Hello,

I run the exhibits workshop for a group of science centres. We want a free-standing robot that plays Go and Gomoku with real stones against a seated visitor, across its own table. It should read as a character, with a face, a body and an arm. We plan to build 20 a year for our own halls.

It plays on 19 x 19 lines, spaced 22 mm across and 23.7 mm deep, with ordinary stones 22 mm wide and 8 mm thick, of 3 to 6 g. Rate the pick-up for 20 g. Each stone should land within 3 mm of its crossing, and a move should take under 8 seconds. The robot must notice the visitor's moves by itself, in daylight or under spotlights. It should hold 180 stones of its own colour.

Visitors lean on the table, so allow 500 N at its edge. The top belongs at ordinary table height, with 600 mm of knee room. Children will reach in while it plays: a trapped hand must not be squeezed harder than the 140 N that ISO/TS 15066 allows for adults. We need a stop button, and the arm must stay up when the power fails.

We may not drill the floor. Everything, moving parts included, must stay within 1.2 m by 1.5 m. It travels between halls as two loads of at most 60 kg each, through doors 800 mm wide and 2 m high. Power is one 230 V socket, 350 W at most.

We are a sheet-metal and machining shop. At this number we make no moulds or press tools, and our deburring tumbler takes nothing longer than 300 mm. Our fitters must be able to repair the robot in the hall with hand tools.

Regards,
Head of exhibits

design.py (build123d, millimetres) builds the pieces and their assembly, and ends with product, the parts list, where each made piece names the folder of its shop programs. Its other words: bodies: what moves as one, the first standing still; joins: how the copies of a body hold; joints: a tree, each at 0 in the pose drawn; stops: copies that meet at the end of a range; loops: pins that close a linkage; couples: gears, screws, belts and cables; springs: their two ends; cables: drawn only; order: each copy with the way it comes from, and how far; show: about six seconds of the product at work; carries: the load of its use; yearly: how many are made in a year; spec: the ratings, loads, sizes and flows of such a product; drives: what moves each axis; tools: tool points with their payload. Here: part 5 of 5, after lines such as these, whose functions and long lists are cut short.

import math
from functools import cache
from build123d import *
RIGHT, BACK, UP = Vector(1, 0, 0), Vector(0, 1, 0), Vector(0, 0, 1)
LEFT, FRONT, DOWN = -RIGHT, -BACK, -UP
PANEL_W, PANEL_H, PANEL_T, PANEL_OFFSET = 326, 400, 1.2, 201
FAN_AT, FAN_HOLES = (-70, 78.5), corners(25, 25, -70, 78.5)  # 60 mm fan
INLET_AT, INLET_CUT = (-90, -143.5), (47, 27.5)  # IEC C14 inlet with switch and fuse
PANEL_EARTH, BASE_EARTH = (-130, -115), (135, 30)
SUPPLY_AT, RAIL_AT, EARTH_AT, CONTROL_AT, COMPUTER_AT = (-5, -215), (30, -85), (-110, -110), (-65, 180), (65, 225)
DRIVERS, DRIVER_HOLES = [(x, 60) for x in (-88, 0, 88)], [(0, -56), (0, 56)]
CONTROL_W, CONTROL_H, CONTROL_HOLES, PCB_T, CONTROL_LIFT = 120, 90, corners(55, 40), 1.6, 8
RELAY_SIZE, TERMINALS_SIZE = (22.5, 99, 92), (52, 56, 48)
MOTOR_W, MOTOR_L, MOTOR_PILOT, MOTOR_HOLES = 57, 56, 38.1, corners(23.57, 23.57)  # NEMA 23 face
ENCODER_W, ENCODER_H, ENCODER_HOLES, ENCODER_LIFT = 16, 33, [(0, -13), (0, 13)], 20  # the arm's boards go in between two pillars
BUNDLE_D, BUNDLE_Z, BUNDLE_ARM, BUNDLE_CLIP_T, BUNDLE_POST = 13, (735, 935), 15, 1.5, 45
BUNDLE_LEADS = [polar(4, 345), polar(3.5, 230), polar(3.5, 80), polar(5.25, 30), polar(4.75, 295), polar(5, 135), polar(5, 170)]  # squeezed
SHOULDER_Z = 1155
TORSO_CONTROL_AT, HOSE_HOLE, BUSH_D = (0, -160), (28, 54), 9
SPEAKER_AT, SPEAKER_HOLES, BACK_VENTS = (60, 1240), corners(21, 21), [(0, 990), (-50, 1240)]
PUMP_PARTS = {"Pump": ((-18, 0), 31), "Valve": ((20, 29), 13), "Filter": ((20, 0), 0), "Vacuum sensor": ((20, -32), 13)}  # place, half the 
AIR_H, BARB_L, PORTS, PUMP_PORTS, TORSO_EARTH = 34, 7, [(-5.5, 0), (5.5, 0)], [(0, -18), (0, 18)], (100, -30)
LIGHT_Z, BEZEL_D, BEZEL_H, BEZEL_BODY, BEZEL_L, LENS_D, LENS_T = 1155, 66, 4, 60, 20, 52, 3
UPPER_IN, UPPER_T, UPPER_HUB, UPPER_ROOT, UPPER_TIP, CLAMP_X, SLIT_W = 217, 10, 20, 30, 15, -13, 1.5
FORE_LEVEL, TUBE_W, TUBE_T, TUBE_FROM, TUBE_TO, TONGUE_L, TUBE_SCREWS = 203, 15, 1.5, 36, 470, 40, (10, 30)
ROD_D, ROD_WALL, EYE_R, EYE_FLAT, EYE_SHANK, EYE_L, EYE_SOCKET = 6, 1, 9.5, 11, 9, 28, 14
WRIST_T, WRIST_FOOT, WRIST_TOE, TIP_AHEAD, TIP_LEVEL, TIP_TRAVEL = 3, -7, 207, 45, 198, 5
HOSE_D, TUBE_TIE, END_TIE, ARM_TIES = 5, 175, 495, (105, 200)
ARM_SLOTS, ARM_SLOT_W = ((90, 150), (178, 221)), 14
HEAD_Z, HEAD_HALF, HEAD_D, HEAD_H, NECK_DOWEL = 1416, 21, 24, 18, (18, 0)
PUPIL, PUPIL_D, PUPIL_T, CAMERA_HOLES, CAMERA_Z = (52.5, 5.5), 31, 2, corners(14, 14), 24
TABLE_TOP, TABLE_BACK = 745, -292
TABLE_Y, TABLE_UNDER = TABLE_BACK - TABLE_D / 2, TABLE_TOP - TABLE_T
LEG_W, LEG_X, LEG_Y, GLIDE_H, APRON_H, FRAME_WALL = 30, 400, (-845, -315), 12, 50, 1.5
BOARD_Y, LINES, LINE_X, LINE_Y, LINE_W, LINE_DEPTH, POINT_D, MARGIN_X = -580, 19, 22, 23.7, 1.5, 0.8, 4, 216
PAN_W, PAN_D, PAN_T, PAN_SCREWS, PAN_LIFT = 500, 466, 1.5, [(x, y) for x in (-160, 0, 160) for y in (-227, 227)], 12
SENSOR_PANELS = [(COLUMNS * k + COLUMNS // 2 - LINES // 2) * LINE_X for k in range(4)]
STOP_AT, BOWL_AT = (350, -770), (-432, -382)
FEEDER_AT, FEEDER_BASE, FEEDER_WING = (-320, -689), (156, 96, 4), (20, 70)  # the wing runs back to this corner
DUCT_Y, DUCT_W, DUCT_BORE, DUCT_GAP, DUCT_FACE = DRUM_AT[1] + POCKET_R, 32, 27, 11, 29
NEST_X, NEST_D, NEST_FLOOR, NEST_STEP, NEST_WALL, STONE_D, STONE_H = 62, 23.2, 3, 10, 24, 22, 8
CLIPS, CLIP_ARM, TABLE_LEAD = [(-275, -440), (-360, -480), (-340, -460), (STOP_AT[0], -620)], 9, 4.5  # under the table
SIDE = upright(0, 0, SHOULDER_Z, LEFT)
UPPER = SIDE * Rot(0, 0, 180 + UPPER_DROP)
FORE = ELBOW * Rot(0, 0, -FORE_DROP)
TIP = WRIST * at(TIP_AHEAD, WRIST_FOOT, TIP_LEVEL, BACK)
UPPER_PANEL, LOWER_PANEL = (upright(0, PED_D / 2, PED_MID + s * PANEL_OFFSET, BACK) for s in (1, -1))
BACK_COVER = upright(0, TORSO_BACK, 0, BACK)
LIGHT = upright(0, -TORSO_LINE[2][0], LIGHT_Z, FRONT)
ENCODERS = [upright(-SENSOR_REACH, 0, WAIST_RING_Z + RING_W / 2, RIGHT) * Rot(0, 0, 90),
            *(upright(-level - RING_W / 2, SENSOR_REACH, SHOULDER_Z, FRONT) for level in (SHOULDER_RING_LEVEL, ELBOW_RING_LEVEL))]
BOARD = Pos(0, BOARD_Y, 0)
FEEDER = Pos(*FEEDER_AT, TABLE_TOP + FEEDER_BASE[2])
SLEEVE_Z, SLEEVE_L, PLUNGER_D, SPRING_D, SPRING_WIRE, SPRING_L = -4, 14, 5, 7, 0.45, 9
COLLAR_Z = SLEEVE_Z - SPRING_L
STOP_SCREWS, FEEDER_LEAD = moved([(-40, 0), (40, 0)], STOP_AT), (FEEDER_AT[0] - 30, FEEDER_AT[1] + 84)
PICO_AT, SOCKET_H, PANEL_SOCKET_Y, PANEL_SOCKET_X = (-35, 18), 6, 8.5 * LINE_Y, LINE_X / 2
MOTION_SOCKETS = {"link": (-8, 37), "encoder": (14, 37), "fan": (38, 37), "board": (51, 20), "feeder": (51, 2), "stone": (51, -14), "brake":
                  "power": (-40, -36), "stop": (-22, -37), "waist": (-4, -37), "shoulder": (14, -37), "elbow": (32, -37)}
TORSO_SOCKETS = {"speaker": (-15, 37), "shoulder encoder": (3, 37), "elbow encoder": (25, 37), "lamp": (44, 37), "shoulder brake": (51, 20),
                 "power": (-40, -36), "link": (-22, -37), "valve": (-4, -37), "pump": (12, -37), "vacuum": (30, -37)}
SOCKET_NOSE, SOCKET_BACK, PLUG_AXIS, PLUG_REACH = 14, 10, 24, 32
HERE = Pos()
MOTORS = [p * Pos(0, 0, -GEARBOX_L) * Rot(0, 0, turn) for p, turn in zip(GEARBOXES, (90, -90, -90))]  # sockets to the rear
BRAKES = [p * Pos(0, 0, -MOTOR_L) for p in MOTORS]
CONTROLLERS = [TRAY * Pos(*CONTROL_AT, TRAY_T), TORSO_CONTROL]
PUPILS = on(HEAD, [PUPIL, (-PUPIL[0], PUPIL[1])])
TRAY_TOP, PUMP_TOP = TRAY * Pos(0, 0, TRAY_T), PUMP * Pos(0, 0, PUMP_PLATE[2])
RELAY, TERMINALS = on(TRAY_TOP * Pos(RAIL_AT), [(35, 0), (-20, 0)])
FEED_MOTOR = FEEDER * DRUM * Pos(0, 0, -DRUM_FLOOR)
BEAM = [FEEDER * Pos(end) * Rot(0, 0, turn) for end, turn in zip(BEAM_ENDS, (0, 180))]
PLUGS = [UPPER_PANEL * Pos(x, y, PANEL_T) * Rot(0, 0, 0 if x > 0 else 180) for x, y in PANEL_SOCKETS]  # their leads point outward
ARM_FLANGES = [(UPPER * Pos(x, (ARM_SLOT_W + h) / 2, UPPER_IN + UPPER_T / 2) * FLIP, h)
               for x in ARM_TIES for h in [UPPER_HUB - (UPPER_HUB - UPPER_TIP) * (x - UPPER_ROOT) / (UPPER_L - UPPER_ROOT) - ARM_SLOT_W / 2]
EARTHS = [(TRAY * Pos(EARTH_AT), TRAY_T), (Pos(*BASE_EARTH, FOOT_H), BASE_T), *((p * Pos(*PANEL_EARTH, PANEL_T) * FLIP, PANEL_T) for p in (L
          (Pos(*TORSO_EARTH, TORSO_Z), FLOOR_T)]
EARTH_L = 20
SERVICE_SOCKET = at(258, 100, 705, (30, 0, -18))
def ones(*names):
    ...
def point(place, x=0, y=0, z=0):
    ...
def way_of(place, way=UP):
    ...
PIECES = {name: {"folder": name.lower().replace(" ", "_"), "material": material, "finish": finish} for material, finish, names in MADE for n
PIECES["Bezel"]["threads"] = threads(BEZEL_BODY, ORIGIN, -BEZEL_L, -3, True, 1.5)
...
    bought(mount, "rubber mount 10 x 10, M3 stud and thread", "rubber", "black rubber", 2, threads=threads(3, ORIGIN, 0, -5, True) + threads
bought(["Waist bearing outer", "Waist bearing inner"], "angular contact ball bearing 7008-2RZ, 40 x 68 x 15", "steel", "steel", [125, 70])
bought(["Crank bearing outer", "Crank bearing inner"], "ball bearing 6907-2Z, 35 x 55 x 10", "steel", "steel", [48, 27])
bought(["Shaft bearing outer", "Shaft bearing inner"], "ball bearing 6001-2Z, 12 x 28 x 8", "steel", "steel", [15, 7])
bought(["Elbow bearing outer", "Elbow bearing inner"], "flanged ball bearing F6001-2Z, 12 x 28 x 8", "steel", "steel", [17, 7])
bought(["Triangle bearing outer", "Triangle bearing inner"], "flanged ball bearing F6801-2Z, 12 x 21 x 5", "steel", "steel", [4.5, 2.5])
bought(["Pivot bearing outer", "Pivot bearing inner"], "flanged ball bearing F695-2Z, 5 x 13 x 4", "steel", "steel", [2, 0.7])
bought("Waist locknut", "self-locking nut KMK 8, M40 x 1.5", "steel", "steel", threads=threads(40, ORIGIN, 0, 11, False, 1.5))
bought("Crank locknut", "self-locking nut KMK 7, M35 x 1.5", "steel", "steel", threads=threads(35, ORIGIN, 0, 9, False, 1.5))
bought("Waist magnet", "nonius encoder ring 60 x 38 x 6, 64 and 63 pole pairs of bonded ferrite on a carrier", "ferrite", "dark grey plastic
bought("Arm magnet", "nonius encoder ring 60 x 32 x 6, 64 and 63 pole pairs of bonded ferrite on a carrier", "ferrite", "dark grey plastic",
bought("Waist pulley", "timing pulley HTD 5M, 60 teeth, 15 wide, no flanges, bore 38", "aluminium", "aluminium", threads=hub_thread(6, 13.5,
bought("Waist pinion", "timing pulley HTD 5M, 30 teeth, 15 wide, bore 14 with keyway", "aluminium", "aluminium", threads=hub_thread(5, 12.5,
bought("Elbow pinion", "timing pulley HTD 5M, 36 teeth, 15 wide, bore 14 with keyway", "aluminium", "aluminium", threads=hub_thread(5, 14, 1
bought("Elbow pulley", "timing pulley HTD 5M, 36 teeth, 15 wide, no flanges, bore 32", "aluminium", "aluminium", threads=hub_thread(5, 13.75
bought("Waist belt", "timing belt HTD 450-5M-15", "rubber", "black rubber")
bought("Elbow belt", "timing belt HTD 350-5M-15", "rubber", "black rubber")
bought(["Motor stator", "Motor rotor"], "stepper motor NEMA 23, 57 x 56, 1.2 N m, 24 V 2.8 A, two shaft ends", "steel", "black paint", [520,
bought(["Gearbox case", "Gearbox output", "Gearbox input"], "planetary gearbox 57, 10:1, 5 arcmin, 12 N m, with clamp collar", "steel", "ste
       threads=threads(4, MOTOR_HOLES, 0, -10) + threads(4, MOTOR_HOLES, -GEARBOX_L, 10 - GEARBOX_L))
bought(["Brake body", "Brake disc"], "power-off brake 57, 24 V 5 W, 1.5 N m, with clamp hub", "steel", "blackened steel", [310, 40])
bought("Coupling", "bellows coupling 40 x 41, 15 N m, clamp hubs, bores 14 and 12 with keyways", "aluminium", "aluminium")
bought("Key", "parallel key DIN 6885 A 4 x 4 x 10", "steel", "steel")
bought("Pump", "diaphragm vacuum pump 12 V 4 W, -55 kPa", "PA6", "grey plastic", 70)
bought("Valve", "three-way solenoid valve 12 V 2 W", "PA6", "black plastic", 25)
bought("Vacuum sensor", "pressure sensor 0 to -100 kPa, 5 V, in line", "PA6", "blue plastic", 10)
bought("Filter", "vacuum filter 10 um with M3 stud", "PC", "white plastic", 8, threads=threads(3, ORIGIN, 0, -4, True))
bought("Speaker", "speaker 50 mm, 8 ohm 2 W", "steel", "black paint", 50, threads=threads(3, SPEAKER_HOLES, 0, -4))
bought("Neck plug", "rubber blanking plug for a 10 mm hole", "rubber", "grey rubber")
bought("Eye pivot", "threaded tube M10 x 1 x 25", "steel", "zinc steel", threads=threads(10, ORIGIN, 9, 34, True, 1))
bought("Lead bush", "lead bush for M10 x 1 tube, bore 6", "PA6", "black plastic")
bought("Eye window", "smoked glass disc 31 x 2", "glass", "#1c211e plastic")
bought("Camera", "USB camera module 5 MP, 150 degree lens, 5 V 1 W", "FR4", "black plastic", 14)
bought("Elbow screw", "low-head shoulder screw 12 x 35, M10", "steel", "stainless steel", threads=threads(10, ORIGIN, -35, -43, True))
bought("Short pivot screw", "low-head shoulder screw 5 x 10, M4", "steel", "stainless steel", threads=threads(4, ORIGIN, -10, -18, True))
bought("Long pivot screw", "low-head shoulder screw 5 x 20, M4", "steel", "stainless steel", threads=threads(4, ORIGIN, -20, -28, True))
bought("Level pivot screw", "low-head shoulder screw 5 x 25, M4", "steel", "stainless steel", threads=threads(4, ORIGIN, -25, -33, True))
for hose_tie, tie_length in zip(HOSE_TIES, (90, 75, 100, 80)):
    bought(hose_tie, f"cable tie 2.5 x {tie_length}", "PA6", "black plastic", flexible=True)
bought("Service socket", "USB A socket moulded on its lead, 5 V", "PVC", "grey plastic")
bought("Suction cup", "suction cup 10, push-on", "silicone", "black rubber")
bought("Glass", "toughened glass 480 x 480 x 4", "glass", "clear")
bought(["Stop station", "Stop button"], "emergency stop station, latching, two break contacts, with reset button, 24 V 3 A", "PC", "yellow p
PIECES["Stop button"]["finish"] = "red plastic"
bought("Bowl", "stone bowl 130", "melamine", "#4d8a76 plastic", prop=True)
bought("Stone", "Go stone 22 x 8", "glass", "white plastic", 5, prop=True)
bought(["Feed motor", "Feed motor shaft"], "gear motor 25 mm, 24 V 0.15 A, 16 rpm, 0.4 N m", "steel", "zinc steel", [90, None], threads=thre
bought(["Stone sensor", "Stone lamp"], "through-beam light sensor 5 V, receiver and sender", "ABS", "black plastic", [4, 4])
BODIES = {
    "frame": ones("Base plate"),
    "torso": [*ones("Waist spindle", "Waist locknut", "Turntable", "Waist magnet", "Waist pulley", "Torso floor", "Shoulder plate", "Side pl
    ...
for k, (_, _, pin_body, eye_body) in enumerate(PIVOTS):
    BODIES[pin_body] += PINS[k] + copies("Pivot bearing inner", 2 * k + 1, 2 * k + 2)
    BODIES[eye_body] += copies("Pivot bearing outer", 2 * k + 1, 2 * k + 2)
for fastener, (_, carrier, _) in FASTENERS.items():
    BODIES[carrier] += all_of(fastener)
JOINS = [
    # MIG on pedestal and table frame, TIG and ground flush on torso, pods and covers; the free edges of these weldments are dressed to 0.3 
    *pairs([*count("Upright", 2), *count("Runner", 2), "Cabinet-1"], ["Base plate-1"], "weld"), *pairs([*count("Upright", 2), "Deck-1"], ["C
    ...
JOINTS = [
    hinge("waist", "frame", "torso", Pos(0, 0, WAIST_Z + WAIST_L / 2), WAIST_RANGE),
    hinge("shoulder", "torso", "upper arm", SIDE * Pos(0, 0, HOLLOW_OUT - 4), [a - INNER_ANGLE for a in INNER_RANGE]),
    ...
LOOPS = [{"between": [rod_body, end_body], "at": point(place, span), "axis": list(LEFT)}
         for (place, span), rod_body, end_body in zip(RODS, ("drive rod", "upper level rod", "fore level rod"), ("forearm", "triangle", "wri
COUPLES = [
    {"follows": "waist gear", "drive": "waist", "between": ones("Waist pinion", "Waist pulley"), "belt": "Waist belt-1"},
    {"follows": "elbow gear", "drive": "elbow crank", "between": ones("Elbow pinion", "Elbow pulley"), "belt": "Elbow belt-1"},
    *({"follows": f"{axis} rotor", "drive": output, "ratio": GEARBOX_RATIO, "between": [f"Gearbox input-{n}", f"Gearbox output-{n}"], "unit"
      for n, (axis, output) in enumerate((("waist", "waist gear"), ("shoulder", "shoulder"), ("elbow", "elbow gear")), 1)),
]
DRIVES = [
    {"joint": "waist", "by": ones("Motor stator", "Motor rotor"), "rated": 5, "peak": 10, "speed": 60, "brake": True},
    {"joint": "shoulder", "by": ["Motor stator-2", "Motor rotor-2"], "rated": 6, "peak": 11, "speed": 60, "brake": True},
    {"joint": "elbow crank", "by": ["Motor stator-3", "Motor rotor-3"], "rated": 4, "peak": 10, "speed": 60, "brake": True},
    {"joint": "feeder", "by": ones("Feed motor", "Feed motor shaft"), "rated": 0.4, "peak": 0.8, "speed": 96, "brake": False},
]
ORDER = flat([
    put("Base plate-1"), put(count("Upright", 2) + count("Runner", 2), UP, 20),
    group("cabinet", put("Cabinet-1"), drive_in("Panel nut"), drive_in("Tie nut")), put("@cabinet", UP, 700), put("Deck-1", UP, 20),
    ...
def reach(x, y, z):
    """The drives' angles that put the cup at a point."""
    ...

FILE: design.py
def visit(x, y, z, seconds):
    """Down on a stone whose top is at z, until the plunger has given 2 mm, and up again."""
    over = {**reach(x, y, TABLE_TOP + 60), "plunger": 0}
    return [{"move": over, "seconds": seconds}, {"move": {**reach(x, y, z - 2), "plunger": 2}, "seconds": 0.4}, {"move": over, "seconds": 0.4}]


NEST = (FEEDER_AT[0] + NEST_X, FEEDER_AT[1] + DUCT_Y, TABLE_TOP + FEEDER_BASE[2] + NEST_FLOOR + STONE_H)
SHOW = [{"light": True, "move": {**reach(-TIP_LEVEL, -380, TABLE_TOP + 60), "feeder": 60}, "seconds": 0.6}, *visit(*NEST, 1.2), *visit(5 * LINE_X, BOARD_Y - 3 * LINE_Y, TABLE_TOP + STONE_H, 1.2),
        {"move": {**reach(*NEST[:2], TABLE_TOP + 60), "feeder": 120}, "seconds": 1.2}, *visit(*NEST, 0.1)[1:], *visit(9 * LINE_X, BOARD_Y - 9 * LINE_Y, TABLE_TOP + STONE_H, 1)]


def course(body, corners_, radius):
    """Points and directions along straights whose corners are rounded."""
    points = [Vector(p) for p in corners_]
    ways = [(b - a).normalized() for a, b in zip(points, points[1:])]
    stations = [(points[0], ways[0])]
    for p, before, after in zip(points[1:], ways, ways[1:]):
        cut = radius * math.tan(math.radians(before.get_angle(after)) / 2)
        stations += [(p - before * cut, before), (p + after * cut, after)]
    return [[body, [round(v, 2) + 0 for v in p], [round(v, 4) + 0 for v in way]] for p, way in [*stations, (points[-1], ways[-1])]]


def lead(d, finish, frame=(), torso=(), bend=3.3):
    """A lead in the pedestal, in the torso, or through the waist from one to the other."""
    return {"d": d, "finish": finish, "through": [station for body, run in (("frame", frame), ("torso", torso)) if run for station in course(body, run, bend * d)]}


def lane(place, y):
    return (place[0], y, place[2])


def hop(a, b, y):
    """Between two terminals that face the rear, along a lane in front of the tray."""
    return [a, lane(a, y), lane(b, y), b]


def motion(name):
    return point(CONTROLLERS[0], *MOTION_SOCKETS[name], CONTROL_LIFT + PCB_T + SOCKET_H)


def node(name, out):
    """A socket of the torso board, and the point that far out from it."""
    return [point(CONTROLLERS[1], *TORSO_SOCKETS[name], CONTROL_LIFT + PCB_T + SOCKET_H + z) for z in (0, out)]


def supply(k):
    return point(TRAY_TOP * Pos(SUPPLY_AT), -100, 9.5 * k, 18)


def driver(k, y):
    return point(TRAY_TOP * Pos(DRIVERS[k]), 31.5, y, 22)


def relay(x, y):
    return point(RELAY, x, y, 0.7 * RELAY_SIZE[2])


def terminal(x, y):
    return point(TERMINALS, x, y, 0.7 * TERMINALS_SIZE[2])


def port(x, end, out):
    """A socket in the computer's upper or lower end, and the point that far out from it."""
    return [point(TRAY_TOP * Pos(COMPUTER_AT), x, end * (57 + y), 20) for y in (0, out)]


def socket(place, at_, way, out):
    return [point(place, *(Vector(at_) + way * k)) for k in (out, 0)]


def motor_socket(k, out):
    return socket(MOTORS[k], (0, -MOTOR_W / 2 - 6, -47), FRONT, out)


def brake_socket(k, out):
    return socket(BRAKES[k], (0, -33, -26), FRONT, out)


def encoder_socket(k, out):
    return socket(ENCODERS[k], (0, 0, ENCODER_LIFT - 4.3), DOWN, out)


def panel_back(k, out=20):
    return socket(PLUGS[k], (0, 0, -SOCKET_BACK), DOWN, out)


def plug_way(k, out):
    return socket(PLUGS[k], (PLUG_REACH, 0, PLUG_AXIS), RIGHT, out)[::-1]


def clip_way(k, ahead):
    """Under the rear apron, up to the table's top and straight through a clip."""
    x, y = CLIPS[k]
    return [(x, LEG_Y[1] - 25, TABLE_UNDER - APRON_H - 15), *((x, y + dy, TABLE_UNDER - TABLE_LEAD / 2 - 1) for dy in (35, -ahead))]


def feeder_hole(dx):
    x, y = FEEDER_LEAD
    return [(x + dx, y + 50, TABLE_UNDER - 30), (x + dx, y, TABLE_UNDER - 30), (x + dx, y, TABLE_TOP + 25)]


def panel_socket(k, side, out=24):
    return socket(BOARD, (SENSOR_PANELS[k] + side * PANEL_SOCKET_X, PANEL_SOCKET_Y, TABLE_UNDER - PAN_T + PAN_LIFT - SOCKET_H), DOWN, out)


def waist_lead(d, finish, k, below, above):
    """It twists in its own place in the spindle's bore, between the two clips."""
    x, y = BUNDLE_LEADS[k]
    return lead(d, finish, [*below, (x, y, BUNDLE_Z[0] - 30), (x, y, BUNDLE_Z[0] + 8)], [(x, y, BUNDLE_Z[1] - 8), (x, y, BUNDLE_Z[1] + 30), *above])


def camera_lead(k, side):
    y = 1.6 * side
    return waist_lead(3, DARK, k, port(-9 * side, 1, 18),
                      [(10 * side, 68, 1020), (4 * side, 68, 1215), (0, y, 1245), (0, y, HEAD_Z), (41 * side, 0, HEAD_Z), *socket(PUPILS[side < 0], (0, -5.5, CAMERA_Z - 6), DOWN, 14)])


def barb(name, k, out):
    return socket(PUMP_TOP * Pos(PUMP_PARTS[name][0]), (*(PUMP_PORTS if name == "Pump" else PORTS)[k], AIR_H + BARB_L), UP, out)


def on_link(body, frame, *stations):
    return [[body, point(frame, *p), way_of(frame, Vector(way).normalized())] for p, way in stations]


def tie_height(k):
    return (ARM_SLOT_W + ARM_FLANGES[k][1]) / 2


DARK, GREY, PALE = "black rubber", "grey plastic", "#c9c6bb plastic"
INLET = [point(LOWER_PANEL, INLET_AT[0] + x, INLET_AT[1] + y, PANEL_T - 28) for x, y in ((-8, -6), (8, -6), (0, 6))]
EARTH, BASE_STUD, LOWER_STUD, UPPER_STUD, TORSO_STUD = (point(place, z=EARTH_L) for place, _ in EARTHS)
ARM_HOSE, INBOARD, OUTBOARD = UPPER_IN - HOSE_D / 2, FORE_LEVEL - (TUBE_W + HOSE_D) / 2, FORE_LEVEL + (TUBE_W + HOSE_D) / 2
# The PU hose is heat-set to a bow above the forearm, so that 250 mm lie between its ties at the elbow, which stand 235 apart with the arm stretched
ELBOW_BOW = [((46, 28, 210), (0, -1, -0.6)), ((62, 13, 199), (1, 0, -0.35)), ((82, 33, 195), (0.1, 1, -0.05)), ((85, 61, 194), (0.1, 1, 0)), ((109, 82, INBOARD), RIGHT),
             ((133, 61, INBOARD), (0.15, -1, 0)), ((137, 33, INBOARD), (0.15, -1, 0))]
HOSE = [*course("torso", [*barb("Filter", 1, 19)[::-1], (-40, -70, 985), (-55, -70, SHOULDER_Z + HOSE_HOLE[1]), *(point(SIDE, *HOSE_HOLE, z) for z in (105, 180))], 3.3 * HOSE_D),
        *on_link("upper arm", UPPER, ((-20, 42, 209), (0.6, 0.8, 0)), ((18, 38, 211), (0.7, -0.7, 0.05)), ((ARM_TIES[0], tie_height(0), ARM_HOSE), RIGHT), ((ARM_TIES[1], tie_height(1), ARM_HOSE), RIGHT)),
        *on_link("forearm", FORE, *ELBOW_BOW, ((TUBE_TIE, 0, INBOARD), RIGHT), ((TUBE_TIE + 55, 0, INBOARD), RIGHT), ((275, 11, INBOARD), (1, 0.15, 0.15)),
                 ((330, 11, OUTBOARD), (1, -0.15, 0.15)), ((380, 0, OUTBOARD), RIGHT),
                 ((TUBE_TO, 0, OUTBOARD), RIGHT), ((END_TIE, 0, FORE_LEVEL + (EYE_SHANK + HOSE_D) / 2), RIGHT), ((522, -15, 200), (0.45, -0.3, -0.85)), ((529, -8, 173), (0.1, 0.85, -0.5)),
                 ((531, 21, 182), (0.1, 0.4, 0.9)), ((536, 31, 225), (0.25, 0.25, 1)), ((563, 46, 250), (0.85, 0.5, 0))),
        *on_link("plunger", TIP, ((0, 0, SLEEVE_Z + SLEEVE_L + 9), DOWN))]

# Rails: 230 V 4 A from the fused inlet. 24 V 14.6 A from the supply to the terminal block, by 2.5 mm2. There each branch has its own fuse:
#   T6.3 A to the safety relay (8 A contacts) and on to the three drivers, by 1 mm2; T2 A each for computer, motion board and torso board, by 0.5 mm2;
#   T2 A for the switched 24 V, which comes back from the relay and goes on, in the boards' power leads, to the three brakes and the feeder's motor.
#   On each controller board 12 V 2 A and 5 V 1 A from converters, and 3.3 V 0.3 A from a linear regulator. 5 V 0.5 A from each USB port of the computer.
# Earth: from the inlet to the tray's stud, and from there to the supply and to studs on the base, both panels and the torso's floor.
# Shoulder and elbow motors, 2.8 A, and waist motor, 1.4 A: a DM542 each (4.2 A), by 4 x 0.75 mm2; their step lines come from the motion board.
# Waist brake (24 V 0.2 A), feeder motor (24 V 0.15 A) and fan (12 V): the motion board's three switches.
# Arm brakes (24 V 0.2 A), pump, valve and chest lamp (12 V): the torso board's five switches. Speaker: its amplifier. Vacuum sensor: its analogue input.
# Absolute encoders: the waist's on the motion board, the arm's on the torso board, 6 cores each. The arm's have 8-pole plugs: pole 7 is blocked at both ends of the shoulder's lead, pole 8 at both ends of the elbow's. The two boards talk over RS-485, the motion board and the computer over USB.
# Sensor panels: a shift-register chain from the motion board picks one crossing, whose light comes back on a shared analogue line to its converter.
# Stone sensor and its lamp: the motion board's input. Cameras: USB, through neck and waist, threaded from below with the small plug first.
# Stop button: two break contacts and the reset go to the safety relay, which cuts the drivers and the feeder and lets all three brakes fall in; the motion board reads its signal contact.
# The leads to table and service socket plug into M12 sockets in the upper panel, each with its own coding or number of poles.
# On the controller boards a lead fits only sockets with its own pin-out, and a TVS array guards each end of the RS-485 link.
CABLES = [
    lead(2.5, "brown plastic", hop(INLET[0], supply(-4), 10)), lead(2.5, "blue plastic", hop(INLET[1], supply(-3), 4)),
    lead(2.5, "green plastic", hop(INLET[2], EARTH, 22)), lead(2.5, "green plastic", hop(EARTH, supply(-2), -2)),
    lead(2.5, "green plastic", hop(EARTH, LOWER_STUD, 38)), lead(2.5, "green plastic", hop(EARTH, UPPER_STUD, 43)),
    lead(2.5, "green plastic", [EARTH, lane(EARTH, BASE_EARTH[1]), (*BASE_EARTH, 200), BASE_STUD]),
    lead(3, "red plastic", hop(supply(3), terminal(-18, -21), 8)), lead(3, DARK, hop(supply(0), terminal(-8, -21), 14)),
    lead(5, GREY, hop(terminal(14, -21), relay(0, -42), 36)),
    *(lead(4, GREY, hop(relay(7 * (k - 1), 44), driver(k, -36), 32 + 5 * k)) for k in range(3)),
    lead(4, GREY, [terminal(-18, 21), lane(terminal(-18, 21), 8), (-25, 8, 490), *port(-40, -1, 20)[::-1]]),
    lead(4.5, GREY, hop(terminal(-6, 21), motion("power"), 2)), lead(3, GREY, hop(relay(0, 31), motion("stop"), 26)),
    *(lead(3.5, GREY, hop(motion(name), driver(k, 26), -2 + 4 * k)) for k, name in enumerate(("waist", "shoulder", "elbow"))),
    lead(3.5, DARK, [*socket(CONTROLLERS[0], (PICO_AT[0], PICO_AT[1] + 27, CONTROL_LIFT + PCB_T + 2.5), BACK, 26)[::-1], (40, -40, 640), (10, -34, 685), *port(-46, 1, 25)[::-1]]),
    lead(6, DARK, [driver(0, -14), lane(driver(0, -14), 56), *motor_socket(0, 21.5)]),

    lead(3, DARK, [motion("brake"), lane(motion("brake"), 46), *brake_socket(0, 13)]),
    lead(3, GREY, [motion("encoder"), lane(motion("encoder"), 0), (-80, 0, 690), *encoder_socket(0, 42.7)]),
    lead(2.5, DARK, hop(motion("fan"), point(UPPER_PANEL, FAN_AT[0] + 28, FAN_AT[1] - 16, -15), 40)),
    # through the waist
    waist_lead(6, DARK, 1, [driver(1, -14), lane(driver(1, -14), 44), (-10, 44, 640)], [(50, 61, 1020), *motor_socket(1, 26)]),
    waist_lead(6, DARK, 2, [driver(2, -14), lane(driver(2, -14), 52), (-30, 44, 650)], [(18, 60, 1005), *motor_socket(2, 24)]),
    waist_lead(5, GREY, 0, [terminal(8, 21), lane(terminal(8, 21), 20), (6, 20, 660)], node("power", 45)[::-1]),
    waist_lead(3.5, GREY, 4, [motion("link"), lane(motion("link"), -6)], [(20, -18, 985), *node("link", 45)[::-1]]),
    waist_lead(2.5, "green plastic", 3, [EARTH, lane(EARTH, 30), (-12, 30, 600)], [(-4, -24, 975), *socket(HERE, TORSO_STUD, UP, 18)]),
    camera_lead(6, 1), camera_lead(5, -1),
    # in the torso
    lead(3, GREY, torso=[*node("shoulder encoder", 16), (100, 76, 1100), *encoder_socket(1, 39)]), lead(3, GREY, torso=[*node("elbow encoder", 20), (96, 84, 1095), *encoder_socket(2, 47)]),
    lead(3, DARK, torso=[*node("shoulder brake", 30), (92, 40, 1080), *brake_socket(1, 17)]), lead(3, DARK, torso=[*node("elbow brake", 38), (84, 48, 1015), *brake_socket(2, 15)]),
    lead(3, DARK, torso=[*node("lamp", 20), (80, -62, 1120), *socket(LIGHT, (0, 0, -BEZEL_L - PCB_T - SOCKET_H), DOWN, 15)]),
    lead(3, DARK, torso=[*node("speaker", 12), (120, 85, 1100), (100, 85, SPEAKER_AT[1]), point(BACK_COVER, SPEAKER_AT[0] - 16, SPEAKER_AT[1], -10)]),
    *(lead(3, DARK, torso=[*node(name, 26), (30, y, 940), (-25, y, 940), *socket(PUMP_TOP * Pos(PUMP_PARTS[part][0]), (x, dy, 20), RIGHT, out)])
      for name, part, y, x, dy, out in (("valve", "Valve", -20, 9, 0, 20), ("pump", "Pump", -26, 15, -17, 55), ("vacuum", "Vacuum sensor", -36, 9, 0, 20))),
    # hoses: pump, valve, sensor, filter, and along the arm to the plunger
    *(lead(HOSE_D, PALE, torso=barb(*a, rise)[::-1] + barb(*b, rise), bend=3.1)
      for a, b, rise in ((("Pump", 1), ("Valve", 0), 20), (("Valve", 1), ("Vacuum sensor", 1), 40), (("Vacuum sensor", 0), ("Filter", 0), 18))),
    {"d": HOSE_D, "finish": PALE, "through": HOSE},
    *(lead(TABLE_LEAD, DARK, [motion(name), lane(motion(name), 4 + 8 * k), *panel_back(k)]) for k, name in enumerate(("board", "feeder", "stone"))),
    lead(TABLE_LEAD, GREY, [relay(0, -30), lane(relay(0, -30), 48), (70, 46, 560), (84, 46, 640), *panel_back(3, 22)]),
    lead(4, GREY, [*port(-30, 1, 15), (-20, 50, 685), (52, 50, 735), *panel_back(4, 19.2)]),
    lead(TABLE_LEAD, DARK, [*plug_way(0, 20), (-232, 100, 548), (-240, -20, 520), *clip_way(0, 40), (-215, -470, 675), *panel_socket(0, -1, 50)]),
    *(lead(4, GREY, panel_socket(k, 1)[::-1] + panel_socket(k + 1, -1)) for k in range(len(SENSOR_PANELS) - 1)),
    lead(TABLE_LEAD, DARK, [*plug_way(1, 20), (-236, 108, 530), (-262, -20, 520), *clip_way(1, 30), *feeder_hole(-2.5), point(FEEDER, -76, 40, 22), point(FEEDER, -76, -40, 22),
                            point(FEEDER, -10, -76, 22), *socket(FEED_MOTOR, (0, 0, -52), DOWN, 30)]),
    lead(TABLE_LEAD, DARK, [*plug_way(2, 20), (-224, 112, 538), (-252, -20, 512), *clip_way(2, 50), *feeder_hole(2.5), point(FEEDER, 30, 60, 18), *socket(BEAM[0], (0, -5, 9), BACK, 30)]),
    lead(2.5, DARK, [*socket(BEAM[0], (-7, -9, 9), LEFT, 14)[::-1], point(FEEDER, 8, 24, 17), point(FEEDER, 8, -36, 17), *socket(BEAM[1], (7, -9, 9), RIGHT, 14)]),
    lead(TABLE_LEAD, GREY, [*plug_way(3, 20), (201, 104, 618), (224, 100, 580), (245, 96, 520), (300, -20, 490), *clip_way(3, 50), (STOP_AT[0], STOP_AT[1] + 50, 690),
                            *socket(HERE, (*STOP_AT, TABLE_TOP + 20), DOWN, 75)]),
    lead(4, GREY, [*plug_way(4, 70), (198, 100, 759), *socket(SERVICE_SOCKET, (0, 0, -6), DOWN, 25)]),
]

product = {
    "name": "Go and Gomoku playing robot",
    "yearly": 20,
    "pieces": PIECES,
    "bodies": BODIES,
    "joins": JOINS,
    "joints": JOINTS,
    "loops": LOOPS,
    "couples": COUPLES,
    "stops": [{"joint": "plunger", "at": 0, "between": ones("Plunger clip", "Tip sleeve")}, {"joint": "plunger", "at": TIP_TRAVEL, "between": ones("Plunger", "Tip sleeve")}],
    "springs": [{"copy": "Tip spring-1", "from": ["wrist", point(TIP, z=SLEEVE_Z)], "to": ["plunger", point(TIP, z=COLLAR_Z)]}],
    "drives": DRIVES,
    "tools": [{"on": "Suction cup-1", "at": point(TIP, z=COLLAR_Z - 9), "payload_kg": 0.02}],
    "carries": [{"on": ["Table top-1"], "newtons": 500}],  # a player who leans on it
    "cables": CABLES,
    "order": ORDER,
    "show": SHOW,
    "spec": {"grams": 66000,  # an estimate: 46 kg of robot and 20 of table, board and feeder
             "volts": 230, "watts": 350,
             "flows": [{"of": "air", "bar": 0.55, "in": point(TIP, z=COLLAR_Z - 8), "out": point(TIP, z=SLEEVE_Z + SLEEVE_L + 8), "bore": 1.5}]},
}
